We rent welding equipment to shipyards, tank builders and steel fabricators. They ask for a motor-driven carriage that runs on a rail, carries a MIG/MAG torch along a straight seam and weaves it across the joint.

1. We need 300 a year. The maker is a general machine builder with machining, sheet-metal, casting, moulding, welding, finishing and electronics suppliers in reach.
2. One rail setting must weld 1,400 mm of seam, flat or vertically upward, at 50 to 800 mm/min.
3. The rail must hold on bare steel plate without welding or drilling.
4. With the torch upright, the seam lies 250 to 340 mm from the rail's middle. For fillets the torch must lean up to 45°. It also needs 8° of push or drag and 50 mm of height adjustment.
5. Torch bodies are 16 to 22 mm in diameter. Torch and hose at the head weigh 3 kg. The rest of the hose loads the carriage with up to 50 N, downward or along the seam.
6. The weave must be at least 35 mm wide at the nozzle and cross at 70 mm/s. Dwell is up to 2 s at each side, and the weave's centre must shift 10 mm either way while running.
7. Our power box gives 24 V DC: 60 W steadily, and 4 A in short peaks. The carriage also works the welder's trigger, current and voltage lines.
8. At the rail's ends, or when the operator stops it, motion and arc must end and stay off until a fresh start.
9. It must not run down a wall if power fails. The operator must be able to push it along by hand, and lift it off anywhere on the rail without tools.
10. Welding current must not find a way through the carriage.
11. The carriage may weigh 9 kg, and the set with its rail 16 kg. Nothing but hoses may stand more than 280 mm above the plate.
12. Expect spatter, grinding dust, damp and careless users. Our depots repair with hand tools.

## Design

## What the seam asks for

Climbing is the worst case for the drive. Carriage and torch weigh 8 + 3 = 11 kg, or 108 N, and the hose adds 50 N: 158 N.

Reach is the worst case for the guide. With the torch 377 mm out, 3 kg gives 11 N m about the rail. Bar, slide and oscillator add about 7 N m by estimate, and 50 N of hose at its clamp, 95 mm out, adds 5 N m. I design for 23 N m.

## Choices that set the layout

| Question | Chosen | Alternative, and why it loses |
|---|---|---|
| Grip on the rail | Four V rollers on bevelled edges | Plain shoes: 23 N m across 35 mm presses 657 N on each edge, which at a friction of 0.2 drags with 263 N, more than the climb itself |
| Drive | Rack and pinion | A friction wheel: at a friction of 0.2 it needs 158 / 0.2 = 790 N of pressure |
| Weave | Torch swings on a shaft | A straight cross slide: 35 mm of open slideway beside the arc, where a shaft needs one lip seal |
| Roller release | Crank past dead centre, with springs | A clamp screw: its pressure depends on the user |

Swinging has a price. At the edges of a 35 mm weave on an 80 mm radius, the nozzle rises 1.9 mm.

## Holding the rail, and holding on to it

The rail is an 1,800 mm aluminium extrusion, 37 mm wide, on four feet with two switchable magnets each. Eight magnets of 450 N give 3,600 N. At a friction of 0.2 that holds 720 N on a wall, against 219 N of weight and hose.

The rollers run on 30° bevels. The 23 N m acts across about 35 mm, so it makes 657 N up and down. With half the weight and hose, 79 N, the torch side carries 736 N, and 736 × tan 30° = 425 N spreads the rollers. Two springs of 70 N/mm, compressed 3.2 mm, press with 448 N. That is 5% more, on a partly estimated moment, and a rail 0.2 mm too narrow uses it up, so stiffer springs have to be worked out before release. On a wall the same moment acts along the 138 mm roller spacing: 167 N a roller, against 224 N, to which the tilt from hose and weight above the rail must still be added.

The crank shuts 15° past dead centre. Its pusher meets the carrier after 0.8 mm, so an overload cannot force the rollers off. Opened, the carrier moves 10.8 mm, and the flanges need 9 mm to clear both edges.

## Travel drive

The pinion has 18 teeth of module 1.5, so one turn is 84.8 mm. A two-start worm (10:1) and a single-start worm (30:1) give 300:1.

- Speed: 3,000 / 300 × 84.8 = 848 mm/min.
- Force: 0.08 N m × 300 × 0.25 efficiency / 0.0135 m = 444 N at the current limit. The rating is 350 N, 2.2 times the climb.

The second worm's lead angle is 4.8°, so greased it holds alone with little in hand. A spring-applied brake behind the motor shuts when power fails. On a wall it must hold 158 × 0.0135 / 300 = 0.007 N m, even if the gears had no friction; it gives 0.1 N m, and takes 5 W while open. A sleeve with 24 dogs uncouples the wheel for pushing by hand, and finds a slot every 3.5 mm of rail.

A clutch lever that stayed open would let the carriage fall from a wall, so this one has no open detent and must be held down. Its spring presses with 25 N. Near the shut end that turns the lever with 146 N mm, against 140 N mm of friction at 0.2: 88 at the drum, 27 at its pin and 25 at the detent's ball. That leaves 6 N mm on a guessed friction, and on flat work the knob's 14 g, 77 mm out, pulls the lever open with 11 N mm. The ball helps only once it drops into its dimple, so the clutch needs a stronger spring.

A Hall switch in the base meets a magnet in the rail before each end stop. The magnet lies 2 mm before the stop position, so the switch is still on there.

## Reaching and aiming

A 22 mm hexagon bar slides 150 mm by rack and handwheel. Its flats keep the head from turning, and a brass gib and a clamp screw hold it. A swivel of ±15° and a post of ±30° square the head to the joint.

The height slide moves 60 mm on an M8 screw, 1.25 mm a turn. At the top, 28 of the dovetail's 45 mm remain engaged.

## Swinging the torch

A torch weight of 30 N at 80 mm needs 2.4 N m. Stopping 3 kg at that radius from 60°/s in 0.05 s adds 0.4 N m. The gearmotor gives 0.35 × 28 × 0.4 = 3.9 N m, and the axis is rated at 3.5 N m. Weave takes ±15° and centre shift ±8°; the hard stops stand at ±25°.

The shaft carries the torch arm on a phenolic bush, and a second bush holds the clamp. The jaws close a vee against a flat. A 22 mm torch sits 3.9 mm off the line of a 16 mm one, which the handwheel corrects.

With pinch screws alone, arm and jaw could slide off when one is loose. So a laminate washer and a polyamide screw close the ends of the swing shaft and of the jaw spigot. They are flat and insulating, for the jaws tilt to within 4 mm of the shaft's bush, and the washer takes 2.7 mm of that.

The torch block passes 1 mm from the oscillator case, where spatter would bridge the first bush, so a glass-epoxy sheet covers the case's front. The stop pin for push and drag touches the arm, and in steel it would bridge the second bush, so it is glass-epoxy too.

## What each family is made of

| Pieces | Material | Process, and what it asks |
|---|---|---|
| Rail | 6063-T6 | Extruded: one constant section, 540 m a year |
| Racks | Stainless 303; brass C360 | Bar with cut teeth |
| Base | 6061-T6 | Laser cut from 8 mm plate, holes in a jig |
| Gear case, bar guide, oscillator case | 6061-T6 | Milled; the bores along each gear shaft finished in one set-up |
| Rollers | Brass C360 | Turned |
| Worms, clutch hub, dog sleeve | 16MnCr5 | Turned, case hardened, fits ground where needed |
| Travel pinion | 42CrMo4 | Hobbed, teeth induction hardened |
| Cross bar | C45 | Drawn hexagon, spigot turned |
| Slider, slide body | 6061-T6 | Milled, hard anodised |
| Control box | DC01 | Laser cut, folded, welded, coated |
| Handle uprights | S235, S355 | Laser cut; the far one bent |
| Insulating bushes, end washers | Phenolic laminate | Turned; the bushes slit |

At 300 a year I mill the housings from block. Castings would need the same bores machined afterwards.

Motors, bearings, magnets, throated worm wheels, encoders, panel knobs and sockets are bought.

## Wires near an arc

The supply and welder lines enter by one round socket. A 6 mm cable leaves the far wall, crosses the hose clamp and drops into the oscillator, with slack for both slides. It ends at a plug under a small cover, so the head comes off without soldering. A brass shield stands between torch and gear case.

A flat stop key alone is hard to hit in a glove, so a red mushroom button that latches stands on the box's right wall, away from the torch. Its body reaches 28 mm in, between the two boards.

## Building and mending it

1. Build the rail with its rack, feet and magnets.
2. Build the gear case. A screwed plug beneath it sets the worm's end play.
3. Press the handwheel's bush into the bar guide while the guide lies alone in a nest, so that no press force reaches the rollers.
4. Join both to the base, set it on the rail, and add carrier and release lever.
5. Wind the bar in, then fit box, boards and handle.
6. Hang the finished head on its post.

Six knobs and four screws come off to open the panel. The readouts are soldered, so a dead one costs the depot a board.

## Check against the brief

| Need | Verdict |
|---|---|
| 1,400 mm of seam | Met: 1,569 mm between stops, about 1,550 mm before the switches act |
| 50 to 800 mm/min | Top met, 848; steady running at 50 (177 motor rpm) to be tested |
| Hold on plate | To be tested on scale and paint |
| Seam at 250 to 340 mm | Met: 227 to 377 mm |
| 45° lean | Met; the nozzle moves 56 mm outward and aims further out, so the rail's middle must lie at least 299 mm from a fillet. With the slide at its lowest, the middle of the nozzle is 15 mm over the plate |
| 8° push or drag; 50 mm height | Met: 10° each way; 60 mm, of which an upright torch uses 51 mm before its nozzle meets the plate |
| 16 to 22 mm torch, 3 kg, 50 N hose | Sizes met by the vee and hinged jaw; 3 kg and 50 N not shown until the roller springs are settled |
| Weave 35 mm, 70 mm/s, shift 10 mm | Met: 41 mm, 84 mm/s, 11 mm; life of the worm's small bearings under thrust to be tested |
| Dwell, welder lines, latched stop | To be tested with the electronics |
| 24 V, 60 W | To be tested; the climb takes about 1.5 × 158 / 444 = 0.5 A, the weave 1 A, motor brake and 5 V side 0.2 A each: 1.9 A, or 46 W of 60. At both motors' current limits, 1.5 and 2 A, it is 3.9 A of the 4 A peak before losses, so those limits must come down |
| No running down | Met when power fails with the clutch shut: the motor brake holds 14 times the load. Whether the lever shuts and the dogs catch when it is let go is to be tested with the stronger spring |
| Push by hand, lift off | Met; the clutch lever is held down while pushing |
| Insulation | To be tested: no metal part bridges a bush, and spatter would have to fill 3 mm at the first, or get 3 mm in behind the torch block, and fill 2 mm at the second |
| 9 kg, 16 kg, 280 mm | Met: 8 kg and 14.2 kg by estimate; 246 mm, and under 280 mm with the head raised, turned and tilted |
| Spatter, dust, damp, rough use | To be tested |
| Hand-tool repair | Met for bolted parts; missed for pressed bearings, gears and bushes, and for readouts. Would the buyer accept whole gear cases, bar guides, oscillators, rollers and boards as exchange units? |
| 300 a year | Met by the processes chosen |

Weak spots, all open; where I name no change or test, the buyer has yet to say whether they will do:

- On a wall, opening the clutch lets the carriage fall unless someone holds it. It needs a drag on the pinion's side of the clutch, or a safety line if the buyer agrees; whether the dogs catch has to be tested.
- The torch must be held while either pinch screw is loose, for it can then tilt as far as its stops.
- Spatter can still settle at the bushes' ends, where 3 mm of it would bridge the first and 2 mm the second. They must be brushed clean too, and a test has to show how often.
- Round the shaft seal the glass-epoxy sheet leaves 0.5 mm of the case bare, 1 mm behind the torch block. A grain that gets in there can bridge the first bush; the sheet must get a 20 mm hole, in place of 23 mm, to cover it.
- The rack faces up and must be brushed clean.
- The hose bracket passes 19 mm over much of the grip, which is tight for a glove.
- Between feet the rail may twist enough to lower the torch 1 to 2 mm at full reach. That needs measuring.

Open points:

- Holding up release: the roller and clutch springs, the drag or safety line for walls, the current limits, the sheet's hole, the tests named above, and the buyer's answers on exchange units and weak spots.

design.py (build123d, millimetres) builds the pieces and their assembly, and ends with product, the parts list, where each made piece names the folder of its shop programs. Its other words: bodies: what moves as one, the first standing still; joins: how the copies of a body hold; joints: a tree, each at 0 in the pose drawn; stops: copies that meet at the end of a range; loops: pins that close a linkage; couples: gears, screws, belts and cables; followers: pushed along until they touch; springs: their two ends; cables: drawn only; order: each copy with the way it comes from, and how far; show: about six seconds of the product at work; stands: false if it is held, hung or bolted down; mounted: what a wall, door or bench holds; along: threaded on before the wire is fixed; carries: the load of its use; yearly: how many are made in a year; spec: the ratings, loads, sizes and flows of such a product; drives: what moves each axis; tools: tool points with their payload. Part 1 of 4:

FILE: design.py
"""Rail-guided oscillating welding carriage: x across the rail, y along it, z up from the work."""

from functools import cache
from math import acos, asin, atan, atan2, cos, degrees, hypot, pi, radians, sin, tan

from build123d import *


X, Y, Z = Vector(1, 0, 0), Vector(0, 1, 0), Vector(0, 0, 1)
CUT = Mode.SUBTRACT

# ---------------------------------------------------------------- screws, fits, gearing
PITCH = {3: 0.5, 4: 0.7, 5: 0.8, 6: 1, 8: 1.25, 10: 1.5}
TAP_DRILL = {3: 2.5, 4: 3.3, 5: 4.2, 6: 5, 8: 6.8, 10: 8.5}
CLEARANCE = {3: 3.4, 4: 4.5, 5: 5.5, 6: 6.6, 8: 8.5}
CAP_HEAD = {3: 5.5, 4: 7, 5: 8.5, 6: 10, 8: 13}
SUNK_HEAD = 2.24  # ISO 10642, times the thread
HEX_KEY = {3: 2.5, 4: 3, 5: 4, 6: 5, 8: 6}
SMALL_KEY = {3: 2, 4: 2.5, 5: 3, 6: 4}
CLINCH_HOLE = 4.2  # for M3 self-clinching parts
WASHER = {4: (4.3, 12, 1), 6: (6.4, 12, 1.6)}
LOCKING_WASHER = (4.3, 7, 0.5)  # ribbed, under the heads of M4 screws that clamp only sheet
BEARING = {"606": (6, 17, 6), "688": (8, 16, 5), "6800": (10, 19, 5), "6001": (12, 28, 8)}
TIGHT, RUNNING, LEAD_IN, EDGE, RING_SHARE = 0.02, 0.04, 0.4, 0.4, 0.32
# One ring of each bearing is pressed, and the other slides.
JOURNAL = {number: bore + 0.01 for number, (bore, _, _) in BEARING.items()}  # m5, ground
HOUSING = {number: outside + 0.01 for number, (_, outside, _) in BEARING.items()}  # H7
LOOSE_JOURNAL = {number: bore - 0.01 for number, (bore, _, _) in BEARING.items()}  # g6, ground
TIGHT_HOUSING = {number: outside - 0.01 for number, (_, outside, _) in BEARING.items()}  # M7
PRESSURE_ANGLE, BACKLASH, WORM_BACKLASH = 20, 0.05, 0.04
# Worm sets: module, starts, worm's pitch diameter, wheel's teeth, wheel's width
TRAVEL_SET, MOTOR_SET, SWING_SET = (1, 1, 12, 30, 8), (1, 2, 12, 20, 8), (0.8, 1, 9.6, 28, 8)
TRAVEL_THROAT, SWING_THROAT, THROAT_TIP = 1, 1.4, 1.5  # in modules: how far the flanks rise to a wheel's sides, and the tips there


def lead_angle(gears):
    return degrees(asin(gears[0] * gears[1] / gears[2]))


def wheel_diameter(gears):
    return gears[0] * gears[3] / cos(radians(lead_angle(gears)))


def centres(gears):
    return (gears[2] + wheel_diameter(gears)) / 2


def worm_lead(gears):
    return pi * gears[2] * tan(radians(lead_angle(gears)))


def wheel_lead(gears):
    return pi * wheel_diameter(gears) / tan(radians(lead_angle(gears)))


def polar(radius, angle, about=(0, 0)):
    return about[0] + radius * cos(radians(angle)), about[1] + radius * sin(radians(angle))


def spots(points, way):
    """Places for holes and screws: z points along way, out of the face."""
    return [Plane(origin=p, z_dir=way).location for p in points]


def on_face(points, way, level):
    """The same from pairs on a face across x (y, z), y (x, z) or z (x, y)."""
    k = [abs(v) for v in way].index(1)
    return spots([(*p[:k], level, *p[k:]) for p in points], way)


def grid(first, second):
    return [(a, b) for a in first for b in second]


# ---------------------------------------------------------------- rail (origin: middle of its top)
RAIL_AT = Vector(0, -153, 61.5)
RAIL_LENGTH, RAIL_WIDTH, RAIL_CROWN, RAIL_FOOT, RAIL_HEIGHT = 1800, 37, 27, 18, 17.5
TONGUE_DROP, TONGUE_T, GROOVE_WIDTH, GROOVE_DEPTH = 2.5, 9, 10.3, 6.7
VEE_ANGLE, VEE_WIDTH = 30, 2  # the tongues' bevels, on which the rollers run
VEE_SLOPE = tan(radians(VEE_ANGLE))
RACK_MODULE, RACK_TEETH, RACK_BAR, RACK_SINK, RACK_CONE = 1.5, 368, 10, 3.5, 1.6
RACK_HOLE = 3.6  # ISO 273 coarse, for M3
RACK_PITCH = pi * RACK_MODULE
RACK_LENGTH = RACK_TEETH * RACK_PITCH
RACK_LINE = RACK_BAR - RACK_MODULE - GROOVE_DEPTH  # pitch line above the rail
FOOT_YS = [(k - 1.5) * RACK_LENGTH / 4 for k in range(4)]
RACK_SCREW_YS = [y + (k - 1.5) * 27 * RACK_PITCH for y in FOOT_YS for k in range(4)]  # each in the middle of a tooth
END_STOPS, STOP_SLEEVE = [(9.25, -855), (9.25, 855)], 4
BRIDGE_WIDTH, BRIDGE_LENGTH, BRIDGE_T, RISER_WIDTH, RISER_LIP = 120, 56, 9, 25, 1.5
MAGNET_X, MAGNET_SIZE, MAGNET_KNOB = 40, (36, 52, 20), (10, 26, 10)
RISER_TOP = RAIL_AT.Z - RAIL_HEIGHT - MAGNET_SIZE[2]
BRIDGE_SCREWS, BRIDGE_SINK = [(0, -15), (0, 15)], 7
MAGNET_SCREWS = [(-12, -20), (12, 20)]

# ---------------------------------------------------------------- base and rollers (origin: underside, over the rail)
BASE_AT, BASE_T, BASE_FRONT, BASE_BACK = Vector(0, 0, 66), 8, -42, 92
ROLLER_D, ROLLER_WAIST, ROLLER_HALF = 30, 20, 8
ROLLER_X, ROLLER_YS = 29, (-58, 80)
ROLLER_Z = RAIL_AT.Z - TONGUE_DROP - TONGUE_T / 2
STUD_HEX, STUD_THROW, STUD_END = 12, 0.6, 0.2 - ROLLER_HALF  # the screw clamps the inner rings; the eccentrics centre the pusher in its play
BASE_OUTLINE = [(-85, -50, 2), (-42, -50, 4), (-42, -71, 10), (-18, -71, 10), (-18, BASE_FRONT, 4), (76, BASE_FRONT, 6), (76, -14, 4),
                (104, -14, 10), (104, 32, 10), (76, 32, 4), (76, 64, 6), (20, 64, 4), (20, BASE_BACK, 6), (-42, BASE_BACK, 10),
                (-42, 70, 4), (-76, 70, 3), (-76, 25, 2), (10, 25, 4), (10, -19, 4), (-45, -19, 6), (-45, -33, 4), (-85, -33, 2)]
CARRIER_T, CARRIER_X, CARRIER_YS, CARRIER_RIB = 9.95, (22, 51), (-67, 88), (41, -16, 26)
CARRIER_PINS, CARRIER_EAR, SPRING_RIB = [(68, -32), (68, 56), (40, 56)], 16, (33, 14)
RELEASE_PIVOT, CRANK_R, CRANK_D, CRANK_SHUT, RELEASE_TURN = (94, 10), 12, 8, 165, 105  # shuts 15 degrees past dead centre, 0.4 deep
CRANK_PIN = polar(CRANK_R, CRANK_SHUT)
CRANK_STROKE = polar(CRANK_R, CRANK_SHUT + RELEASE_TURN)[0] - CRANK_PIN[0]
RELEASE_T, RELEASE_GRIP, RELEASE_GRIP_LENGTH = 6, (7, -48), 34
RELEASE_SHOULDER, RELEASE_SHIM = 8, (8.1, 14, 1.2)  # they leave the wave washer 0.8 to work in
# The crank shuts the rollers through a pusher and two springs, with 450 N. The pusher has play both ways, which takes up the rail's
# tolerance; then it meets the carrier, so that no overload can force the rollers off the rail
PUSHER_YS, PUSHER_Z, PUSHER_HIGH, PUSHER_EAR, PUSHER_END, PUSHER_PLAY, PUSHER_SCREW = (-15, 27), 6, 12, 8, 90, 0.8, 30
PUSHER_X = CARRIER_X[1] + PUSHER_SCREW - PUSHER_PLAY - PUSHER_EAR
ROLLER_SPRING, ROLLER_SPRING_FREE = (11, 2.2, PUSHER_X - CARRIER_X[1]), 24.4
# A Hall switch in the base meets a magnet in the rail before each end stop, and is still over it at the stop
LIMIT_AT, LIMIT_GAP, LIMIT_LENGTH, LIMIT_RUN, LIMIT_MAGNET = (END_STOPS[0][0], -30), 4, 25, 2, (5, 3)
TRAVEL_RANGE = (RAIL_AT.Y + END_STOPS[0][1] + CAP_HEAD[4] / 2 - BASE_FRONT, RAIL_AT.Y + END_STOPS[1][1] - CAP_HEAD[4] / 2 - BASE_BACK)
LIMIT_MAGNETS = [(LIMIT_AT[0], end + way * LIMIT_RUN + LIMIT_AT[1] - RAIL_AT.Y) for end, way in zip(TRAVEL_RANGE, (1, -1))]

# ---------------------------------------------------------------- gear case (origin: centre of the travel wheel)
PINION_TEETH, PINION_WIDTH, PINION_LIFT = 18, 12, 0.2  # the lift leaves backlash when the rollers settle on the rail
PINION_R = RACK_MODULE * PINION_TEETH / 2
CASE_AT = Vector(-59, 1, RAIL_AT.Z + RACK_LINE + PINION_R + PINION_LIFT)
CASE_LEFT, CASE_RIGHT, NOSE_RIGHT, SUMP_RIGHT = -26, 25, 44, 12
CASE_FRONT, NOSE_FRONT, SUMP_FRONT, CHIN_FRONT, CASE_BACK, NOSE_BACK = -60, -51, -33, -19, 7, 23
SUMP_BOTTOM, CHIN_BOTTOM, CASE_SEAT, CASE_BROW, CASE_SHELF, CASE_TOP = -24, -17, -3, 31, 45, 79
WORM_Y = -centres(TRAVEL_SET)
MOTOR_Y, MOTOR_Z, MOTOR_SET_SCREW_Z = WORM_Y - centres(MOTOR_SET), 62.5, 16.5
WHEEL_ROOM, SLEEVE_ROOM, WORM_ROOM, TOP_ROOM, MOTOR_PILOT = 34, 30, 17, 26, 16
LEFT_SEAT, WHEEL_FACE, HEX_END, RIGHT_SEAT, SHAFT_HEX, WHEEL_PLAY = -10, 6, 33, 34, 14, 0.15  # along the pinion shaft
PINION_X = -CASE_AT.X
PINION_PIN_X = PINION_X - 10.5
LOWER_SEAT, TOP_WHEEL_FOOT, UPPER_SEAT = -12, 56, 69  # along the worm shaft
PLUG_D, PLUG_PITCH, PLUG_THREAD = 18, 1, 5  # the plug sets the worm's end play from outside, and the case is greased through it
HUB_D, WHEEL_HUB, WHEEL_BUSH = 18, (24, -8), (12.1, 14.04, 15)  # the bush as it is sold
BUSH_SEAT, BUSH_JOURNAL = 14.01, 11.99  # H7 and h8, for a wrapped bush to ISO 3547, wall series D
DOGS, DOG_SLOT, DOG_RING, DOG_HEIGHT, DOG_BEVEL = 24, 10, (24, 28), 2, 0.3  # slots twice as wide as the dogs, one for each 3.5 of rail
SLEEVE_D, SLEEVE_LENGTH, SLEEVE_NECK, SLEEVE_HEX = DOG_RING[1], 14.5, 19, SHAFT_HEX + 0.15
SLEEVE_X = WHEEL_FACE + 0.2
SELECTOR_AT, SELECTOR_D, SELECTOR_END, SELECTOR_TIP, SELECTOR_PIN_LENGTH = (22, 12), 25, -14.5, -9.8, 14
SELECTOR_THROW, SELECTOR_PIN_D, SELECTOR_ANGLE, CLUTCH_TURN = 8, 3, 227, 24
SELECTOR_PIN = polar(SELECTOR_THROW, SELECTOR_ANGLE)
CLUTCH_STROKE = polar(SELECTOR_THROW, SELECTOR_ANGLE + CLUTCH_TURN)[0] - SELECTOR_PIN[0]
KEEPER_Y, DETENT_Y = -43, -29
LEVER_Y, LEVER_T, LEVER_HUB, LEVER_END, LEVER_PIN_Y = -78, 8, 13, (-59, 44), -63
LEVER_STOP_R, LEVER_STOP_ANGLE, LEVER_BOSS, BALL_D = 22, 140, 9, 23
TOP_COVER_D, TOP_COVER_T, SIDE_COVER_T = 46, 3, 3
TOP_COVER_SCREWS = [(-19, 0), (19, 0)]
SIDE_SCREWS = grid((-18, 18), (-12, 12))
CASE_FEET, CASE_DOWELS = [(-19, -42), (2, -42)], [(-8.5, -40), (38, -40)]
CASE_PIN, CASE_PIN_PROUD, DIAMOND_LAND = (4, 12), 5, 1  # a round pin places the case and a diamond pin clocks it, each between two blind holes
MOTOR_EARS, MOTOR_D, MOTOR_LENGTH, MOTOR_FLANGE = [(-16, 11), (16, -11)], 30, 66, 3
MOTOR_BRAKE = (22, 25)  # behind the motor: it shuts when power fails
TIE_SCREWS = [(14, 4), (28, 4)]

# ---------------------------------------------------------------- handle, hose bracket, shield (gear case's origin)
HANDLE_X, HANDLE_Z, HANDLE_ROD, GRIP_D = -2, 119, 14, 21
NEAR_T, FAR_T, FAR_WIDTH, FAR_RADIUS = 4, 3, 32, 4.5
NEAR_SCREWS, FAR_SCREWS = grid((-11.5, 11.5), (47, 62)), grid((-9.5, 9.5), (53, 66))
FAR_PATH = [(8.5, 47), (8.5, 80), (40.5, 103), (40.5, 147.5), (82, 147.5)]
HANDLE_YS = (CASE_FRONT, FAR_PATH[2][0] - FAR_T / 2)
HOSE_AT, HOSE_TURN = Vector(-5, 60, FAR_PATH[3][1] + FAR_T / 2), -15
HOSE_WIDTH, HOSE_T, HOSE_YS, HOSE_STUDS = 30, 4, (17, -158), (-93, -146)  # good for 60 N of hose at the saddle; it is no handle
SADDLE_T, SADDLE_RADIUS = 2, 2
SADDLE_PATH = [(-158, 1), (-133, 1), (-127, 14), (-112, 14), (-106, 1), (-81, 1)]
SPACER_D, SPACER_LENGTH, SHIELD_T, SHIELD_RADIUS, SHIELD_YS = 10, 22, 1.5, 2, (-103, 23)
SHIELD_X = CASE_LEFT - SIDE_COVER_T - SPACER_LENGTH - SHIELD_T / 2
SHIELD_PATH = [(0, -38), (0, 19), (10, 19)]

# ---------------------------------------------------------------- cross slide (origin: on the bar's axis, at its pinion)
GUIDE_AT = Vector(-9, 44, 101)
BAR_FLATS, BAR_X, BAR_LEAN = 22, (-97, 216), 30
RACK_UP, RACK_OUT = Vector(0, sin(radians(BAR_LEAN)), cos(radians(BAR_LEAN))), Vector(0, cos(radians(BAR_LEAN)), -sin(radians(BAR_LEAN)))
BAR_FACE = Plane(origin=RACK_UP * (BAR_FLATS / 2), x_dir=X, z_dir=RACK_UP)  # the flat that carries the rack
CROSS_MODULE, CROSS_TEETH, CROSS_GAPS, CROSS_RACK_T, CROSS_RACK_YS = 1, 16, (-15, 63), 5, (-6, 4)
CROSS_LINE, CROSS_LIFT = CROSS_RACK_YS[1] - CROSS_MODULE, 0.1
HANDWHEEL = BAR_FACE.location * Pos(0, CROSS_LINE + CROSS_MODULE * CROSS_TEETH / 2 + CROSS_LIFT, 0)
GUIDE_X, GUIDE_Y, GUIDE_Z, GUIDE_BULGE = (-67, 30), (-20, 24), (-27, 21), (-43, 14, 40)
CROSS_RANGE = (GUIDE_X[0] - BAR_X[0], 120)  # in and out from here
CROSS_SCREW_XS, CROSS_SCREW_Y, CROSS_STOP_X = (-38, 70, 188), -2.2, GUIDE_X[1] + CROSS_RANGE[1] + CAP_HEAD[3] / 2
GUIDE_FEET = grid((-57, 21), (-12, 16))
GIB_SIZE, GIB_SCREW_XS, LOCK_X, LOCK_LENGTH = (94, 3, 8), (-54, 24), -26, 20
BUSH_D, BUSH_Z, PINION_ROOM = 20, (6, 22.8), 19
KNOB_D, KNOB_HEAD, KNOB_HUB, KNOB_HEIGHT, KNOB_BORE, KNOB_SCREW_Z, KNOB_LOBES = 36, 12, 16, 38, 20, 11, 6

# ---------------------------------------------------------------- swivel (origin: on the clamp's screw, over the bar)
SWIVEL_AT = Vector(-117, GUIDE_AT.Y, 121)
BAR_DROP = GUIDE_AT.Z - SWIVEL_AT.Z
EAR_R, EAR_Y, HEAD_R, CLAMP_TOP, KNUCKLE_SLIT, SWIVEL_LOCK = 8.5, 8, 15, -7, 2, 25
KNUCKLE_X, KNUCKLE_TOP = (-30.5, GUIDE_AT.X + BAR_X[0] - SWIVEL_AT.X), -2
SPIGOT_D, SPIGOT_LENGTH = 20, 33
SWIVEL_RANGE, SWIVEL_KEEPER_X, SWIVEL_KEEPER_SEAT, POST_RANGE = 15, -16, 7.5, 30
POST_X, POST_D, POST_TOP, POST_SLEEVE, POST_WASHER = -22.5, 14, 13, 26, (29, 2.5)
BRACKET_X, BRACKET_Z, BRACKET_RIB = (-48, -41), (-63, 4), 10
BRACKET_SCREWS = grid((-13.5, 13.5), (-55, -36))

# ---------------------------------------------------------------- height slide (origin: on the screw, level with the bar)
SLIDE_AT = Vector(-180, GUIDE_AT.Y, 101)
SLIDE_X, SLIDE_Z, SLIDE_WIDTH, TOP_PLATE_T, BOTTOM_PLATE_T, HEIGHT_RANGE = (-11, 8), (-69, 19), 38, 8, 6, (-15, 45)
DOVETAIL_FLOOR, DOVETAIL_WIDTH, DOVETAIL_ANGLE, DOVETAIL_PLAY, DOVETAIL_LIFT = 2, 23, 60, 0.02, 0.3  # the play is the gib's oil film
SLIDE_GIB, SLIDE_GIB_SEAT, SLIDE_GIB_SCREWS = 3.5, 12.2, [(5, SLIDE_Z[0] + 11 + 22 * k) for k in range(4)]
FLANGE_X, FLANGE_Z, FLANGE_RELIEF = (SLIDE_X[1], SWIVEL_AT.X + BRACKET_X[0] - SLIDE_AT.X), (-41, 23), 0.5
TONGUE_Z = (FLANGE_Z[0], SLIDE_Z[1] + HEIGHT_RANGE[0])
NUT_D, NUT_ROOM, LEAD_SCREW, THRUST_T = 12, -7, 8, 1
NUT_Z = SLIDE_Z[0] + HEIGHT_RANGE[1] + NUT_D / 2
END_SCREWS, CARRY_SCREWS = [(-2.5, -14.5), (-2.5, 14.5)], grid((-13, 13), (-19, 3))

# ---------------------------------------------------------------- oscillator (origin: centre of the swing wheel)
SWING_AT = Vector(-256.5, 50, 86)
OSC_X, OSC_Y, OSC_Z, OSC_COVER_T, OSC_LID_T, OSC_BRACKET_T = (-28.5, 34.5), (-20, 12), (-21, 22), 10, 5, 8
OSC_BACK, OSC_TOP = OSC_Y[1] + OSC_COVER_T, OSC_Z[1] + OSC_LID_T
FRONT_SHEET_T = 0.25  # it keeps spatter from joining the torch block to the case
SWING_WORM_X, SWING_RANGE, SWING_STOP = centres(SWING_SET), 23, 25  # 15 of weave and 8 of offset
FRONT_SEAT, SWING_COLLAR, VANE_Y, VANE_R, OSC_SPIGOT = -7.5, 5, 7.5, 19, 34
OSC_SCREWS = [(-15.5, -15.5), (-15.5, 15.5), (28.5, -10), (28.5, 10)]
LID_SCREWS, JUNCTION_SCREWS = [(3, -16.5), (29.5, -16), (29.5, 17)], [(-22.5, -8), (-22.5, 17)]
SENSOR_AT, GLAND_AT, GLAND_THREAD, JUNCTION_HEIGHT = (-23, VANE_Y), (-12, 4.5), 6, 9
VANE_MAGNET, WELL, WELL_FLOOR, JUNCTION_PLUG = (3, 2), ((-18, -3.5), (-12.5, 9.5)), 19, ((-16.5, -5), (-3.5, 8), (0, 6.5))
CAN_D, CAN_BORE, CAN_HEIGHT, PAD_HEIGHT = 35, 32, 79, 6
SWING_MOTOR_D, SWING_MOTOR_LENGTH, SWING_PILOT = 28, 62, 16
SWING_MOTOR_SCREWS = [polar(11.5, a) for a in (45, 135, 225, 315)]
CAN_SCREW_ANGLES = (0, 90)
SWING_FOOT, SWING_HEAD, SWING_SET_SCREW_Z, SWING_WORM_ROOM = -12, 16.5, 14.5, 17.5  # along the swing worm
# The lid's recess sits on a boss round the worm's bore, which puts the motor in line with the bearings
LID_REGISTER, LID_RECESS, LID_BOSS = 34, 2, 1.8
RECESS_FLOOR, BOSS_TOP = OSC_Z[1] + LID_RECESS, OSC_Z[1] + LID_BOSS
WORM_SHIM = (16, 18.9, RECESS_FLOOR - SWING_HEAD - BEARING["6800"][2])  # under the lid, it sets the worm's end play

# ---------------------------------------------------------------- torch clamp
INSULATOR = (12, 18, 18, 22, 2)  # bore, outside, length, flange, its thickness
BLOCK_Y, BLOCK_LEFT, BLOCK_EAR, BLOCK_TOP, BLOCK_R, SLIT, PINCH_Z = (-42, -24), -20.5, 10.5, 22, 14.5, 1.5, 16
WORK_ANGLE, ANGLE_STOP, ANGLE_STOP_Y, BLOCK_LUG = 45, (3, 20), -22, 3  # the block turns on the shaft, as far as an insulating pin lets it
ARM_SCREW_ZS = (-10, 8)
CLAMP_AT = Vector(-257.5, -26, 80)  # origin of arm and jaws: the torch's axis in the clamp
ARM_T, ARM_WIDTH, ARM_TOP, ARM_HEAD, ARM_PINCH = 8, 16, 63, (19, -22, 12, 24), (-29.5, -15)
ARM_X = SWING_AT.X + BLOCK_LEFT - CLAMP_AT.X
ARM_Y = SWING_AT.Y + sum(BLOCK_Y) / 2 - CLAMP_AT.Y
PUSH_ANGLE, PUSH_STOP_R = 10, 15
# Shaft and spigot stand 0.1 proud, so that their end washers leave both bushes free to turn
END_WASHER, SHAFT_END, SPIGOT_END = (22, 2.6), BLOCK_Y[0] - INSULATOR[4] - 0.1, ARM_X - ARM_HEAD[0] - 0.1
TORCH_D, JAW_HEIGHT, JAW_BACK, JAW_VEE, JAW_LEAN = 16, 20, ARM_X + INSULATOR[4], 50, -10  # the moving jaw is flat, and square to a torch of 19
JAW_HINGE, JAW_LUG, JAW_OPEN, JAW_END = (6.5, 21), 5.5, 20, -24  # it opens for a torch of 22
BOLT_AT, BOLT_LENGTH, BOLT_EYE = (-10.5, -17.5), 55, (14, 7)  # DIN 444, M6
JAW_SPRING_X, STAR_D, STAR_HUB, STAR_LENGTH, STAR_BUSH = (11.5, 23.5), 37, (16, 13), 26, 10

# ---------------------------------------------------------------- control box (origin: middle of its underside)
BOX_AT = Vector(37, -8, CASE_AT.Z + CASE_SHELF)
BOX_SIZE, BOX_T, BOX_RADIUS, BOX_RETURN = (142, 116, 55.5), 2, 2, 12
BOX_X, BOX_Y = (BOX_SIZE[0] - BOX_T) / 2, (BOX_SIZE[1] - BOX_T) / 2
WALL_PATH = [(BOX_RETURN - BOX_X, BOX_Y), (-BOX_X, BOX_Y), (-BOX_X, -BOX_Y), (BOX_X, -BOX_Y), (BOX_X, BOX_Y), (BOX_X - BOX_RETURN, BOX_Y)]
FLOOR_PATH = [(BOX_T / 2 + 0.1 - BOX_Y, BOX_T / 2), (BOX_Y, BOX_T / 2), (BOX_Y, BOX_SIZE[2])]
PANEL_SIZE, PANEL_T, PANEL_Z = (137, 111), 1.5, 54.5
PANEL_POSTS, PANEL_POST, OVERLAY_T = grid((-64, 64), (-52, 52)), 4, 0.2
RIM_Z, RIM_WIDTH, RIM_GUSSET, GASKET_T = PANEL_Z - PANEL_POST, 4, 9, 3  # the posts leave the foam 2
MOTOR_WINDOW, GROMMET_AT, GROMMET_HOLE = (41, 31), (16, -13.5), 6  # the gear case shuts the window
STOP_AT, STOP_DEPTH = (31, 27), 28  # the stop button, in the right wall between the boards
BOX_CASE_SCREWS, BOX_GUIDE_SCREWS = [(-61, 2), (-61, 22)], [(-61, 37), (-25, 37)]
READOUTS, READOUT_SIZE, SPEED_READOUT, SPEED_SIZE = [(x, 40.5) for x in (-48, -25, 25, 48)], (14, 12), (0, 15.5), (20, 12)
DARK_KNOBS, SILVER_KNOBS = [(x, 21.5) for x in (-51.5, -23.5, 23.5, 51.5)], [(0, 40), (0, -6.5)]
KEYS, KEY_SIZE, SETTERS, INCH_BUTTON = [(x, -5.5) for x in (-49, -24, 24, 49)], 12, [(0, -39.5), (27.5, -39.5)], (52, -40)
LAMPS = [(-49, 5.5), (-53, -15.5), (-45, -15.5), (-33.5, 0), (-33.5, -5.5), (-33.5, -11), (-15, -5.5), (-15, -11),
         (18.5, 8), (29.5, 8), (45, 3.5), (45, -15)]
MAIN_SOCKET, SWING_SOCKET, CAP_SCREW = (49.5, 24), (14.5, 28), (32, 7)
RATING_AT, RATING_SIZE, RATING_T = (-17.5, 22), (72, 40), 0.8
RATING_RIVETS = [(RATING_AT[0] + x, RATING_AT[1] + z) for x, z in grid((-32.5, 32.5), (-16.5, 16.5))]
BOARD_POSTS, BOARD_T, MAIN_BOARD_Z, PANEL_BOARD_Z = grid((-37, 37), (8.5, 48)), 1.6, 8, 44.6
MAIN_BOARD, PANEL_BOARD = ((-54, 60), (-10, 55.5)), ((-60, 60), (-21, 55.5))
HEADERS = {"supply": (53, 2), "welder": (34, -4.5), "setters": (14, -4.5), "inch": (53, 14), "limit": (1.5, -4.5), "travel": (24, -4.5),
           "swing": (12, 24), "panel": (-20, 50), "stop": (31, 31)}
SHAFT_FLAT, SHAFT_FLAT_LENGTH, POINTER_SCREW_Z = 1.5, 10, 8  # the encoders' shafts, 6 with a flat to 4.5, and the silver knobs' set screws
HEADER_HEIGHT, PANEL_HEADER = 7, (0, 26)  # keyed plugs on the boards


# ================================================================ features
def figure(points):
    """A flat face through corners (x, y), or (x, y, radius) where they are rounded."""
    corners = []
    for before, here, after in zip(points[-1:] + points[:-1], points, points[1:] + points[:1]):
        p = Vector(*here[:2])
        if len(here) < 3 or not here[2]:
            corners.append([p])
            continue
        u, v = (Vector(*before[:2]) - p).normalized(), (Vector(*after[:2]) - p).normalized()
        half = acos(u.dot(v)) / 2
        reach = here[2] / tan(half)
        corners.append([p + u * reach, p + (u + v).normalized() * (here[2] / sin(half) - here[2]), p + v * reach])
    edges = []
    for corner, following in zip(corners, corners[1:] + corners[:1]):
        if len(corner) == 3:
            edges.append(Edge.make_three_point_arc(*corner))
        if (following[0] - corner[-1]).length > 1e-6:
            edges.append(Edge.make_line(corner[-1], following[0]))
    return Face(Wire(edges))


def oblong(first, second, radius=0):
    return figure([(first[i], second[j], radius) for i, j in ((0, 0), (1, 0), (1, 1), (0, 1))])


def both(size, middle=0):
    return middle - size / 2, middle + size / 2


def disc(diameter, at=(0, 0)):
    return Face(Wire.make_circle(diameter / 2, Plane(origin=at)))


def hexagon(flats, turn=0):
    return figure([polar(flats / 2 / cos(pi / 6), turn + 60 * k) for k in range(6)])


def arc_slot(radius, start, turn, width, pin, about=(0, 0)):
    """A curved slot whose ends stop a pin after it has turned so far."""
    slack = degrees((width - pin) / 2 / radius)
    a, b = start + slack, start + turn - slack
    rim = lambda r: [polar(r, t, about) for t in (a, (a + b) / 2, b)]
    outer, inner = rim(radius + width / 2), rim(radius - width / 2)
    ends = [(outer[k], polar(width / 2, t + way, polar(radius, t, about)), inner[k]) for k, t, way in ((0, a, -90), (2, b, 90))]
    return Face(Wire([Edge.make_three_point_arc(*arc) for arc in (outer, ends[1], inner, ends[0])]))


def web(hub, boss, reach, angle):
    """A hub and a smaller boss, joined by their tangents."""
    lean, at = degrees(acos((hub - boss) / 2 / reach)), polar(reach, angle)
    big = [polar(hub / 2, angle + turn) for turn in (lean, 180, -lean)]
    small = [polar(boss / 2, angle + turn, at) for turn in (-lean, 0, lean)]
    return Face(Wire([Edge.make_three_point_arc(*big), Edge.make_line(big[-1], small[0]), Edge.make_three_point_arc(*small), Edge.make_line(small[-1], big[0])]))


def bent(path, thickness, radius):
    """The section of a sheet that is bent along a middle line."""
    heads = [atan2(b[1] - a[1], b[0] - a[0]) for a, b in zip(path, path[1:])]
    sides = {1: [], -1: []}
    for p, a, b in zip(path, heads[:1] + heads, heads + heads[-1:]):
        turn = (b - a + pi) % (2 * pi) - pi
        for side, line in sides.items():
            corner = polar(side * thickness / 2 / cos(turn / 2), degrees(a + turn / 2) + 90, p)
            line.append((*corner, 0 if not turn else radius if side * turn > 0 else radius + thickness))
    return figure(sides[1] + sides[-1][::-1])


def pad(sketch, way, span, mode=Mode.ADD):
    """Extrudes a sketch across x (y, z), y (x, z) or z (x, y) over a span."""
    plane = Plane.YZ if way == X else Plane.XZ if way == Y else Plane.XY
    extrude(Pos(way * span[0]) * (plane * sketch), span[1] - span[0], dir=way, mode=mode)


def block(x, y, z, radius=0, mode=Mode.ADD):
    pad(oblong(x, y, radius), Z, z, mode)


def spun(points, mode=Mode.ADD):
    """Revolves a half section (radius, z) about z."""
    revolve(Plane.XZ * figure(points), Axis.Z, mode=mode)


def stepped(start, steps, bore=0, edge=EDGE):
    """Half section of a turned piece with chamfered corners. steps: (diameter, z of its end); bore: a diameter, or such steps."""
    def line(rows):
        starts = [start] + [z for _, z in rows]
        return [(d / 2, z) for (d, end), begin in zip(rows, starts) for z in (begin, end)]

    corners = line(steps) + line(bore if isinstance(bore, list) else [(bore, steps[-1][1])])[::-1]
    points = []
    for a, p, b in zip(corners[-1:] + corners[:-1], corners, corners[1:] + corners[:1]):
        u, v = Vector(a) - Vector(p), Vector(b) - Vector(p)
        if p[0] and edge and u.cross(v).Z < 0 and min(u.length, v.length) > 2.4 * edge:
            points += [tuple(Vector(p) + w.normalized() * edge)[:2] for w in (u, v)]
        else:
            points.append(p)
    return points


class Bore(BasePartObject):
    """A stepped hole down from the face: (diameter, depth of its floor). It has a lead-in, and may end in a drill's point."""

    def __init__(self, *steps, lead=LEAD_IN, point=False, over=0):
        d = steps[0][0]
        points = [(0, over), (d / 2 + lead, over)] + [(d / 2 + lead, 0)] * bool(over and lead) + [(d / 2, -lead)] * bool(lead)
        for (d, depth), following in zip(steps, [*steps[1:], (0, 0)]):
            points += [(d / 2, -depth), (following[0] / 2, -depth - (0.3 * (d - following[0]) if point and not following[0] else 0))]
        super().__init__(Solid.revolve(Plane.XZ * figure(points), 360, Axis.Z), mode=CUT)


def tapped(d, depth, through=False):
    """A metric thread at its major diameter; a blind one is drilled two pitches deeper."""
    if through:
        Bore((d, depth), lead=0)
    else:
        Bore((d, depth), (TAP_DRILL[d], depth + 2 * PITCH[d]), lead=0, point=True)


def cleared(d, depth, head=None, sink=0):
    """A screw's clearance hole: plain, "sunk" for a countersunk head, or "bored" so deep for a cap head."""
    if head == "bored":
        Bore((CAP_HEAD[d] + 1, sink), (CLEARANCE[d], depth), lead=0)
    else:
        Bore((CLEARANCE[d], depth), lead=(SUNK_HEAD * d + 0.08 - CLEARANCE[d]) / 2 if head else 0)


def gear_outline(module, teeth, helix=0, backlash=BACKLASH, shift=0, tip=1):
    """Involute teeth; one points along x. shift and tip are in modules."""
    across = module / cos(radians(helix))
    angle = atan(tan(radians(PRESSURE_ANGLE)) / cos(radians(helix)))
    pitch_r = across * teeth / 2
    base_r, tip_r, root_r = pitch_r * cos(angle), pitch_r + tip * module, pitch_r + (shift - 1.25) * module
    involute = lambda a: tan(a) - a
    thick = pi * across / 2 + 2 * shift * module * tan(angle) - backlash
    half = lambda r: degrees(thick / (2 * pitch_r) + involute(angle) - involute(acos(min(1, base_r / r))))
    low = max(base_r, root_r + 0.35 * module)
    radii, foot = (low, (low + tip_r) / 2, tip_r), half(low) + degrees(0.06 * module / root_r)
    edges = []
    for a in (360 * k / teeth for k in range(teeth)):
        rise, fall = [polar(r, a - half(r)) for r in radii], [polar(r, a + half(r)) for r in radii[::-1]]
        edges += [Edge.make_line(polar(root_r, a - foot), rise[0]), Edge.make_three_point_arc(*rise), Edge.make_line(rise[-1], fall[0]),
                  Edge.make_three_point_arc(*fall), Edge.make_line(fall[-1], polar(root_r, a + foot)),
                  Edge.make_line(polar(root_r, a + foot), polar(root_r, a + 360 / teeth - foot))]
    return Face(Wire(edges))


def rack_outline(module, gaps, back):
    """A rack from the middle of one gap to the middle of another, its pitch line at 0."""
    pitch, root = pi * module, -1.25 * module
    half = lambda h: pitch / 4 + BACKLASH / 2 + h * tan(radians(PRESSURE_ANGLE))
    teeth = [p for k in range(*gaps) for p in ((k * pitch + half(root), root), (k * pitch + half(module), module),
                                               ((k + 1) * pitch - half(module), module), ((k + 1) * pitch - half(root), root))]
    return figure([(gaps[0] * pitch, back), (gaps[0] * pitch, root), *teeth, (gaps[1] * pitch, root), (gaps[1] * pitch, back)])


def wheel_section(gears, z, **more):
    return Pos(0, 0, z) * Rot(0, 0, 360 * z / wheel_lead(gears)) * gear_outline(gears[0], gears[3], lead_angle(gears), WORM_BACKLASH, **more)


def helical_teeth(gears):
    """Right-handed teeth that are hobbed straight through, about z = 0."""
    width = gears[4]
    add(Solid.extrude_linear_with_rotation(wheel_section(gears, -width / 2), (0, 0, 0), (0, 0, width), 360 * width / wheel_lead(gears)))


def throated_teeth(gears, throat):
    """Right-handed teeth that wrap round their worm, about z = 0."""
    near, far = (wheel_section(gears, z, shift=throat, tip=THROAT_TIP) for z in both(gears[4]))
    loft([near, wheel_section(gears, 0), far])


def cut_dogs(root, tip, turn=0):
    """Cuts a ring into dogs with radial flanks and bevelled tips; turn: the middle of a slot."""
    bevel = DOG_BEVEL if tip > root else -DOG_BEVEL
    with BuildPart(mode=Mode.PRIVATE) as slot:
        for side in (-1, 1):
            flank = figure([(-side * 1.5, root), (0, root), (0, tip - bevel), (side * DOG_BEVEL, tip), (-side * 1.5, tip)])
            extrude(Rot(0, 0, side * DOG_SLOT / 2) * Pos(DOG_RING[0] / 2 - 1, 0, 0) * (Plane.YZ * flank), 4, dir=polar(1, side * DOG_SLOT / 2))
    with PolarLocations(0, DOGS, turn):
        add(slot.part, mode=CUT)


def groove_width(gears, radius):
    return worm_lead(gears) / gears[1] / 2 + 2 * (radius - gears[2] / 2) * tan(radians(PRESSURE_ANGLE))


def worm_thread(gears, span):
    """Cuts a right-handed worm's grooves over a span; one lies on +x at z = 0."""
    module, starts, diameter = gears[:3]
    lead, root, out = worm_lead(gears), diameter / 2 - 1.25 * module, diameter / 2 + 1.15 * module
    section = Plane.XZ * figure([(r, side * groove_width(gears, r) / 2) for r, side in ((root, -1), (out, -1), (out, 1), (root, 1))])
    turn = Solid.sweep(section, Wire([Edge.make_helix(lead, lead, diameter / 2)]), is_frenet=True)
    for k in range(-12, 12):
        if span[0] - lead - module < k * lead / starts < span[1] + module:
            add(Pos(0, 0, k * lead / starts) * turn, mode=CUT, clean=False)


def worm_blank(gears, length, below, above):
    """The worm's outside between two necks, with sloping ends."""
    r = gears[2] / 2 + gears[0]
    return [(below / 2, -length / 2), (r, r - below / 2 - length / 2), (r, length / 2 - r + above / 2), (above / 2, length / 2)]


def dovetail_half(x):
    return DOVETAIL_WIDTH / 2 - (x - DOVETAIL_FLOOR) / tan(radians(DOVETAIL_ANGLE))


def dovetail(span, near, far):
    """A dovetail's section over a span of x; near and far: what is added to its flanks."""
    return figure([(x, -dovetail_half(x) - near) for x in span] + [(x, dovetail_half(x) + far) for x in span[::-1]])


def moved(points, shift, axes="XY"):
    """Points of one origin as seen from another."""
    return [(a + getattr(shift, axes[0]), b + getattr(shift, axes[1])) for a, b in points]


# ================================================================ rail
def rail_section():
    top, foot, bevel = -TONGUE_DROP, -TONGUE_DROP - TONGUE_T, VEE_WIDTH * VEE_SLOPE
    half = [(GROOVE_WIDTH / 2, -GROOVE_DEPTH), (GROOVE_WIDTH / 2, 0), (RAIL_CROWN / 2 - 0.6, 0), (RAIL_CROWN / 2, -0.6), (RAIL_CROWN / 2, top),
            (RAIL_WIDTH / 2 - VEE_WIDTH, top), (RAIL_WIDTH / 2, top - bevel), (RAIL_WIDTH / 2, foot + bevel), (RAIL_WIDTH / 2 - VEE_WIDTH, foot),
            (RAIL_FOOT / 2, foot), (RAIL_FOOT / 2, 0.6 - RAIL_HEIGHT), (RAIL_FOOT / 2 - 0.6, -RAIL_HEIGHT)]
    return half + [(-x, z) for x, z in half[::-1]]


def make_rail():
    with BuildPart() as part:
        pad(figure(rail_section()), Y, both(RAIL_LENGTH))
        with Locations(*on_face([(0, y) for y in RACK_SCREW_YS], Z, -GROOVE_DEPTH)):
            tapped(3, RAIL_HEIGHT, through=True)
        with Locations(*on_face([(x, y + s) for y in FOOT_YS for x, s in BRIDGE_SCREWS], -Z, -RAIL_HEIGHT)):
            tapped(5, RAIL_HEIGHT - GROOVE_DEPTH, through=True)
        with Locations(*on_face(END_STOPS, Z, 0)):
            tapped(4, 8)
        with Locations(*on_face(LIMIT_MAGNETS, Z, 0)):
            Bore((LIMIT_MAGNET[0] + 0.1, LIMIT_MAGNET[1]), lead=0, point=True)
    return part.part


def make_rail_rack():
    with BuildPart() as part:
        pad(rack_outline(RACK_MODULE, (-RACK_TEETH // 2, RACK_TEETH // 2), RACK_MODULE - RACK_BAR), X, both(RACK_BAR))
        with Locations(*on_face([(0, y) for y in RACK_SCREW_YS], Z, RACK_MODULE - RACK_SINK)):
            Bore((RACK_HOLE, RACK_BAR), lead=RACK_CONE, over=RACK_SINK + 1)
    return part.part


def make_bridge():
    with BuildPart() as part:
        block(both(BRIDGE_WIDTH), both(BRIDGE_LENGTH), (0, BRIDGE_T), 3)
        block(both(RISER_WIDTH), both(BRIDGE_LENGTH), (0, RISER_TOP + RISER_LIP))
        block(both(RAIL_FOOT + 0.3), both(BRIDGE_LENGTH), (RISER_TOP, RISER_TOP + RISER_LIP), mode=CUT)
        with BuildSketch():
            with Locations((-MAGNET_X, 0), (MAGNET_X, 0)):
                SlotOverall(MAGNET_KNOB[1] + 1, MAGNET_KNOB[0] + 1, rotation=90)
        extrude(amount=BRIDGE_T, mode=CUT)
        with Locations(*on_face(BRIDGE_SCREWS, -Z, 0)):
            cleared(5, RISER_TOP, "bored", BRIDGE_SINK)
        with Locations(*on_face([(side * MAGNET_X + x, y) for side in (-1, 1) for x, y in MAGNET_SCREWS], Z, BRIDGE_T)):
            cleared(4, BRIDGE_T, "sunk")
    return part.part


# ================================================================ base, rollers and their release
def make_base():
    with BuildPart() as part:
        pad(figure(BASE_OUTLINE), Z, (0, BASE_T))
        pad(arc_slot(CRANK_R, CRANK_SHUT, RELEASE_TURN, CRANK_D + 0.4, CRANK_D, RELEASE_PIVOT), Z, (0, BASE_T), CUT)
        with Locations(*on_face([(-ROLLER_X, y) for y in ROLLER_YS], Z, BASE_T)):
            cleared(4, BASE_T, "sunk")
        with Locations(*on_face([RELEASE_PIVOT, LIMIT_AT, *CARRIER_PINS], Z, BASE_T)):
            tapped(6, BASE_T, through=True)
        with Locations(*on_face(moved(CASE_FEET, CASE_AT), Z, BASE_T)):
            cleared(6, BASE_T)
        with Locations(*on_face(moved(CASE_DOWELS, CASE_AT), Z, BASE_T)):
            Bore((CASE_PIN[0] + 0.02, CASE_PIN_PROUD + 0.5), point=True)
        with Locations(*on_face(moved(GUIDE_FEET, GUIDE_AT), -Z, 0)):
            cleared(6, BASE_T, "sunk")
    return part.part


def make_roller_carrier():
    (left, right), (near, far) = CARRIER_X, CARRIER_YS
    tongue = lambda end, ys: [(right, ys[0], 3.25), (end, ys[0], 4), (end, ys[1], 4), (right, ys[1], 3.25)]
    ears = [tongue(x + CARRIER_EAR / 2, both(CARRIER_EAR, y)) for x, y in CARRIER_PINS[:2]]
    with BuildPart() as part:
        pad(figure([(left, near, 2), (right, near), *ears[0], *tongue(PUSHER_X - PUSHER_PLAY, both(CARRIER_EAR, sum(PUSHER_YS) / 2)), *ears[1],
                    (right, far, 4), (left, far, 2)]), Z, (0, CARRIER_T))
        block((CARRIER_RIB[0], right), (near, CARRIER_RIB[1]), (0, CARRIER_RIB[2]))
        block((CARRIER_RIB[0], right), (near, SPRING_RIB[0]), (0, SPRING_RIB[1]))
        with BuildSketch():
            with Locations(*((x + 1 - CRANK_STROKE / 2, y) for x, y in CARRIER_PINS)):
                SlotOverall(CRANK_STROKE + PUSHER_PLAY + 8.1, 8.1)
        extrude(amount=CARRIER_T, mode=CUT)
        with Locations(*on_face([(ROLLER_X, y + STUD_THROW) for y in ROLLER_YS], Z, CARRIER_T)):
            cleared(4, CARRIER_T, "sunk")
        with Locations(*on_face([(y, PUSHER_Z) for y in PUSHER_YS], X, right)):
            tapped(5, 9)
    return part.part


def make_pusher():
    (near, far), back, (x, y) = PUSHER_YS, PUSHER_X + PUSHER_EAR, RELEASE_PIVOT
    low, high = y - CRANK_R, y + CRANK_PIN[1]
    with BuildPart() as part:
        pad(figure([(PUSHER_X, near - 6), (back, near - 6), (back, near + 5.5), (PUSHER_END, near + 5.5, 3), (PUSHER_END, far - 5.5, 3),
                    (back, far - 5.5), (back, far + 6), (PUSHER_X, far + 6)]), Z, (0, PUSHER_HIGH))
        with BuildSketch():
            with Locations((x + CRANK_PIN[0], (low + high) / 2)):
                SlotCenterToCenter(high - low + 0.6, CRANK_D + 0.1, rotation=90)
        extrude(amount=PUSHER_HIGH, mode=CUT)
        with Locations(*on_face([(y, PUSHER_Z) for y in PUSHER_YS], -X, PUSHER_X)):
            Bore((6.1, PUSHER_EAR), lead=0)
    return part.part


def make_roller_spring():
    return coil(*ROLLER_SPRING)


def make_release_lever():
    x, y = RELEASE_GRIP
    end = y - RELEASE_GRIP_LENGTH + 5
    with BuildPart() as part:
        pad(figure([(10, 12, 9), (-21, 12, 8), (-21, -6, 8), (-5, -12, 5), (x - 4, y + 8, 10), (x - 4, end, 2), (x + 4, end, 2), (x + 4, y + 9, 10)]),
            Z, (-RELEASE_T, 0))
        Bore((8.02, RELEASE_T))
        with Locations(CRANK_PIN):
            Bore((CRANK_D - TIGHT, RELEASE_T))
    return part.part


def vee_half(radius):
    """Half the width of a roller's groove."""
    return TONGUE_T / 2 + (radius - ROLLER_X + RAIL_WIDTH / 2 - VEE_WIDTH) * VEE_SLOPE


def make_roller():
    rim, waist, seat = ROLLER_D / 2, ROLLER_WAIST / 2, TIGHT_HOUSING["688"] / 2
    floor = ROLLER_HALF - BEARING["688"][2]
    half = [(waist, vee_half(waist)), (rim, vee_half(rim)), (rim, ROLLER_HALF - EDGE), (rim - EDGE, ROLLER_HALF), (seat + EDGE, ROLLER_HALF),
            (seat, ROLLER_HALF - EDGE), (seat, floor), (6.75, floor)]
    with BuildPart() as part:
        spun(half + [(r, -z) for r, z in half[::-1]])
    return part.part


def stud_body(top):
    spun(stepped(STUD_END, [(LOOSE_JOURNAL["688"], ROLLER_HALF), (10, ROLLER_HALF + 0.7)]))
    pad(hexagon(STUD_HEX), Z, (ROLLER_HALF + 0.7, top))


def make_roller_stud():
    top = BASE_AT.Z - ROLLER_Z
    with BuildPart() as part:
        stud_body(top)
        with Locations((0, 0, top)):
            tapped(4, 2 * top, through=True)
    return part.part


def make_eccentric_stud():
    top = BASE_AT.Z + BASE_T - ROLLER_Z
    with BuildPart() as part:
        stud_body(top)
        with Locations(*spots([(0, STUD_THROW, top)], Z), *spots([(0, 0, STUD_END)], -Z)):
            tapped(4, 9)
    return part.part

# ================================================================ travel drive
def make_gear_case():
    with BuildPart() as part:
        block((CASE_LEFT, NOSE_RIGHT), (NOSE_FRONT, NOSE_BACK), (CASE_SEAT, CASE_SHELF))
        block((CASE_LEFT, CASE_RIGHT), (CASE_FRONT, CASE_BACK), (CASE_BROW, CASE_TOP))
        pad(figure([(CASE_LEFT, SUMP_FRONT), (SUMP_RIGHT, SUMP_FRONT), (SUMP_RIGHT, CHIN_FRONT, 5.5), (NOSE_RIGHT, CHIN_FRONT),
                    (NOSE_RIGHT, NOSE_BACK), (CASE_LEFT, NOSE_BACK)]), Z, (CHIN_BOTTOM, CASE_SEAT))
        block((CASE_LEFT, SUMP_RIGHT), (SUMP_FRONT, NOSE_BACK), (SUMP_BOTTOM, CHIN_BOTTOM))
        with Locations(*on_face([(0, 0)], -X, CASE_LEFT)):  # pinion shaft
            Bore((WHEEL_ROOM, 7 - CASE_LEFT), (SLEEVE_ROOM, RIGHT_SEAT - CASE_LEFT), (HOUSING["6001"], RIGHT_SEAT + 8 - CASE_LEFT),
                 (22, NOSE_RIGHT - CASE_LEFT))
        with Locations((0, WORM_Y, CASE_TOP)):  # worm shaft
            Bore((TOP_COVER_D + 0.4, TOP_COVER_T), (TOP_ROOM, CASE_TOP - TOP_WHEEL_FOOT + 1), (WORM_ROOM, CASE_TOP - LOWER_SEAT - 1), lead=0)
        with Locations(*on_face([(0, WORM_Y)], -Z, SUMP_BOTTOM)):
            Bore((PLUG_D, PLUG_THREAD + 0.5), (PLUG_D - PLUG_PITCH, PLUG_THREAD + 2), (HOUSING["688"], LOWER_SEAT + 1 - SUMP_BOTTOM), lead=0)
        with Locations(*on_face([(MOTOR_Y, MOTOR_Z)], X, CASE_RIGHT)):
            Bore((MOTOR_PILOT, CASE_RIGHT + 12))
        with Locations(*on_face([SELECTOR_AT], -Y, NOSE_FRONT)):
            Bore((SELECTOR_D, SELECTOR_END + 4 - NOSE_FRONT))
        pad(arc_slot(LEVER_STOP_R, LEVER_STOP_ANGLE, CLUTCH_TURN, 5.6, 5, SELECTOR_AT), Y, (NOSE_FRONT, NOSE_FRONT + 5), CUT)
        for d, y in ((5, KEEPER_Y), (6, DETENT_Y)):
            with Locations(*on_face([(y, SELECTOR_AT[1])], X, NOSE_RIGHT)):
                tapped(d, NOSE_RIGHT - SELECTOR_AT[0], through=True)
        with Locations(*on_face(moved(TOP_COVER_SCREWS, Y * WORM_Y), Z, CASE_TOP - TOP_COVER_T),
                       *on_face([(MOTOR_Y + y, MOTOR_Z + z) for y, z in MOTOR_EARS], X, CASE_RIGHT)):
            tapped(3, 8.5)
        with Locations(*on_face(SIDE_SCREWS, -X, CASE_LEFT), *on_face(moved(BOX_CASE_SCREWS, BOX_AT - CASE_AT), Z, CASE_SHELF),
                       *on_face(moved(NEAR_SCREWS, X * HANDLE_X), -Y, CASE_FRONT), *on_face(moved(FAR_SCREWS, X * HANDLE_X), Y, CASE_BACK)):
            tapped(4, 10.5)
        with Locations(*on_face(CASE_FEET, -Z, CASE_SEAT)):
            tapped(6, 14)
        with Locations(*on_face(CASE_DOWELS, -Z, CASE_SEAT)):
            Bore((CASE_PIN[0] - TIGHT, 8), point=True)
        with Locations(*on_face(TIE_SCREWS, Y, NOSE_BACK)):
            tapped(5, NOSE_BACK, through=True)
    return part.part


def make_top_cover():
    """Origin: its top."""
    seat = CASE_TOP - UPPER_SEAT
    with BuildPart() as part:
        spun(stepped(-seat - 1, [(21, 2 - seat), (TOP_ROOM - RUNNING, -TOP_COVER_T), (TOP_COVER_D, 0)]))
        with Locations(*spots([(0, 0, -seat - 1)], -Z)):
            Bore((HOUSING["688"], 6), (13, 6.8))
        with Locations(*TOP_COVER_SCREWS):
            cleared(3, TOP_COVER_T, "sunk")
    return part.part


def make_worm_plug():
    """Its rim bears on the lower bearing's outer ring; two holes take a pin spanner."""
    top = LOWER_SEAT - BEARING["688"][2]
    with BuildPart() as part:
        spun(stepped(SUMP_BOTTOM, [(PLUG_D, SUMP_BOTTOM + PLUG_THREAD), (15.8, top)]))
        with Locations((0, 0, top)):
            Bore((13.5, 1), lead=0)
        with Locations(*on_face([(-5, 0), (5, 0)], -Z, SUMP_BOTTOM)):
            Bore((2.5, 3), lead=0, point=True)
    return part.part


def make_side_cover():
    """Origin: on the shaft, in the face that lies on the case."""
    end = LEFT_SEAT - CASE_LEFT
    with BuildPart() as part:
        pad(oblong(both(45), both(40), 4), X, (-SIDE_COVER_T, 0))
        pad(disc(WHEEL_ROOM - RUNNING), X, (0, end))
        with Locations(*on_face([(0, 0)], X, end)):
            Bore((HOUSING["6001"], 8), (22, end - 1))
        with Locations(*on_face(SIDE_SCREWS, X, 0)):
            cleared(4, SIDE_COVER_T)
    return part.part


def make_pinion_shaft():
    with BuildPart() as part:
        spun(stepped(LEFT_SEAT - 8, [(JOURNAL["6001"], LEFT_SEAT), (BUSH_JOURNAL, WHEEL_FACE), (JOURNAL["6001"], PINION_X + PINION_WIDTH / 2)]))
        pad(hexagon(SHAFT_HEX), Z, (WHEEL_FACE, HEX_END))
        with Locations(*spots([(7, 0, PINION_PIN_X)], X)):
            Bore((4.02, 14), lead=0)  # the pin slides through, and is pressed only into the pinion's hub, which lies on the anvil
    return part.part


def make_pinion():
    back = RIGHT_SEAT + 8 - PINION_X
    with BuildPart() as part:
        pad(gear_outline(RACK_MODULE, PINION_TEETH), Z, both(PINION_WIDTH))
        spun(stepped(back, [(16.5, back + 2.5), (20, -PINION_WIDTH / 2 + 1)]))
        with Locations(*spots([(0, 0, back)], -Z)):
            Bore((12.03, PINION_WIDTH / 2 - back))
        with Locations(*spots([(10, 0, PINION_PIN_X - PINION_X)], X)):
            Bore((4 - TIGHT, 20), lead=0)
    return part.part


def make_clutch_hub():
    """It carries the travel wheel, and runs free on the pinion shaft."""
    back, top = LEFT_SEAT + WHEEL_PLAY, WHEEL_FACE + DOG_HEIGHT
    with BuildPart() as part:
        spun(stepped(back, [(16.5, WHEEL_HUB[1]), (HUB_D + 2 * TIGHT, TRAVEL_SET[4] / 2), (DOG_RING[1], top)], edge=0.3))
        pad(disc(DOG_RING[0]), Z, (WHEEL_FACE, top), CUT)
        with Locations((0, 0, WHEEL_FACE)):
            Bore((BUSH_SEAT, WHEEL_FACE - back), lead=0.3)
        cut_dogs(WHEEL_FACE, top, 180 / DOGS)
    return part.part


def make_dog_sleeve():
    """Origin: the tips of its dogs."""
    wall = SELECTOR_AT[0] + SELECTOR_PIN[0] + SELECTOR_PIN_D / 2 - SLEEVE_X
    with BuildPart() as part:
        spun(stepped(0, [(SLEEVE_D, wall - SELECTOR_PIN_D - 0.3 - CLUTCH_STROKE), (SLEEVE_NECK, wall), (SLEEVE_D, SLEEVE_LENGTH)], edge=0.3))
        pad(disc(DOG_RING[0]), Z, (0, DOG_HEIGHT), CUT)
        cut_dogs(DOG_HEIGHT, 0)
        pad(hexagon(SLEEVE_HEX), Z, (0, SLEEVE_LENGTH), CUT)
    return part.part


def coil(outer, wire, length):
    with BuildPart() as part:
        spun(stepped(0, [(outer, length)], outer - 2 * wire, edge=0))
    return part.part


# The clutch spring is 22 long when free. It presses with 25 N, and shuts the lever when that is let go
CLUTCH_SPRING, JAW_SPRING = (19.4, 1.4, HEX_END - SLEEVE_X - SLEEVE_LENGTH), (13.2, 1.4, JAW_SPRING_X[1] - JAW_SPRING_X[0])


def make_clutch_spring():
    return coil(*CLUTCH_SPRING)


def make_worm_shaft():
    with BuildPart() as part:
        spun(stepped(LOWER_SEAT - 5, [(JOURNAL["688"], LOWER_SEAT), (9.4, 17), (12, TOP_WHEEL_FOOT), (JOURNAL["688"], UPPER_SEAT + 5)]))
        spun(worm_blank(TRAVEL_SET, 20, 9.4, 9.4))
        worm_thread(TRAVEL_SET, both(20))
        pad(oblong(both(2), (TOP_WHEEL_FOOT + 2, UPPER_SEAT + 8), 1), Y, (2.8, 5), CUT)  # keyway for a 2 x 2 key, DIN 6885
    return part.part


def make_top_wheel():
    """It has no throat: its teeth carry a tenth of the travel wheel's load."""
    with BuildPart() as part:
        helical_teeth(MOTOR_SET)
        spun(stepped(TOP_WHEEL_FOOT - MOTOR_Z, [(14, 5), (11.8, UPPER_SEAT - MOTOR_Z)], edge=0))
        with Locations(*spots([(0, 0, TOP_WHEEL_FOOT - MOTOR_Z)], -Z)):
            Bore((8.03, UPPER_SEAT - TOP_WHEEL_FOOT))
        block(both(2), (0, 5), (-10, 10), mode=CUT)
    return part.part


def make_motor_worm():
    with BuildPart() as part:
        spun([(2.5, -9), *worm_blank(MOTOR_SET, 18, 9.4, 9.4), (4.7, 13), (2.5, 13)])
        worm_thread(MOTOR_SET, both(18))
        spun([(2.5, 13), (7, 13), (7, 20), (2.9, 20), (2.5, 19.6)])
        with Locations(*spots([(7, 0, MOTOR_SET_SCREW_Z)], X)):
            tapped(3, 7, through=True)
    return part.part
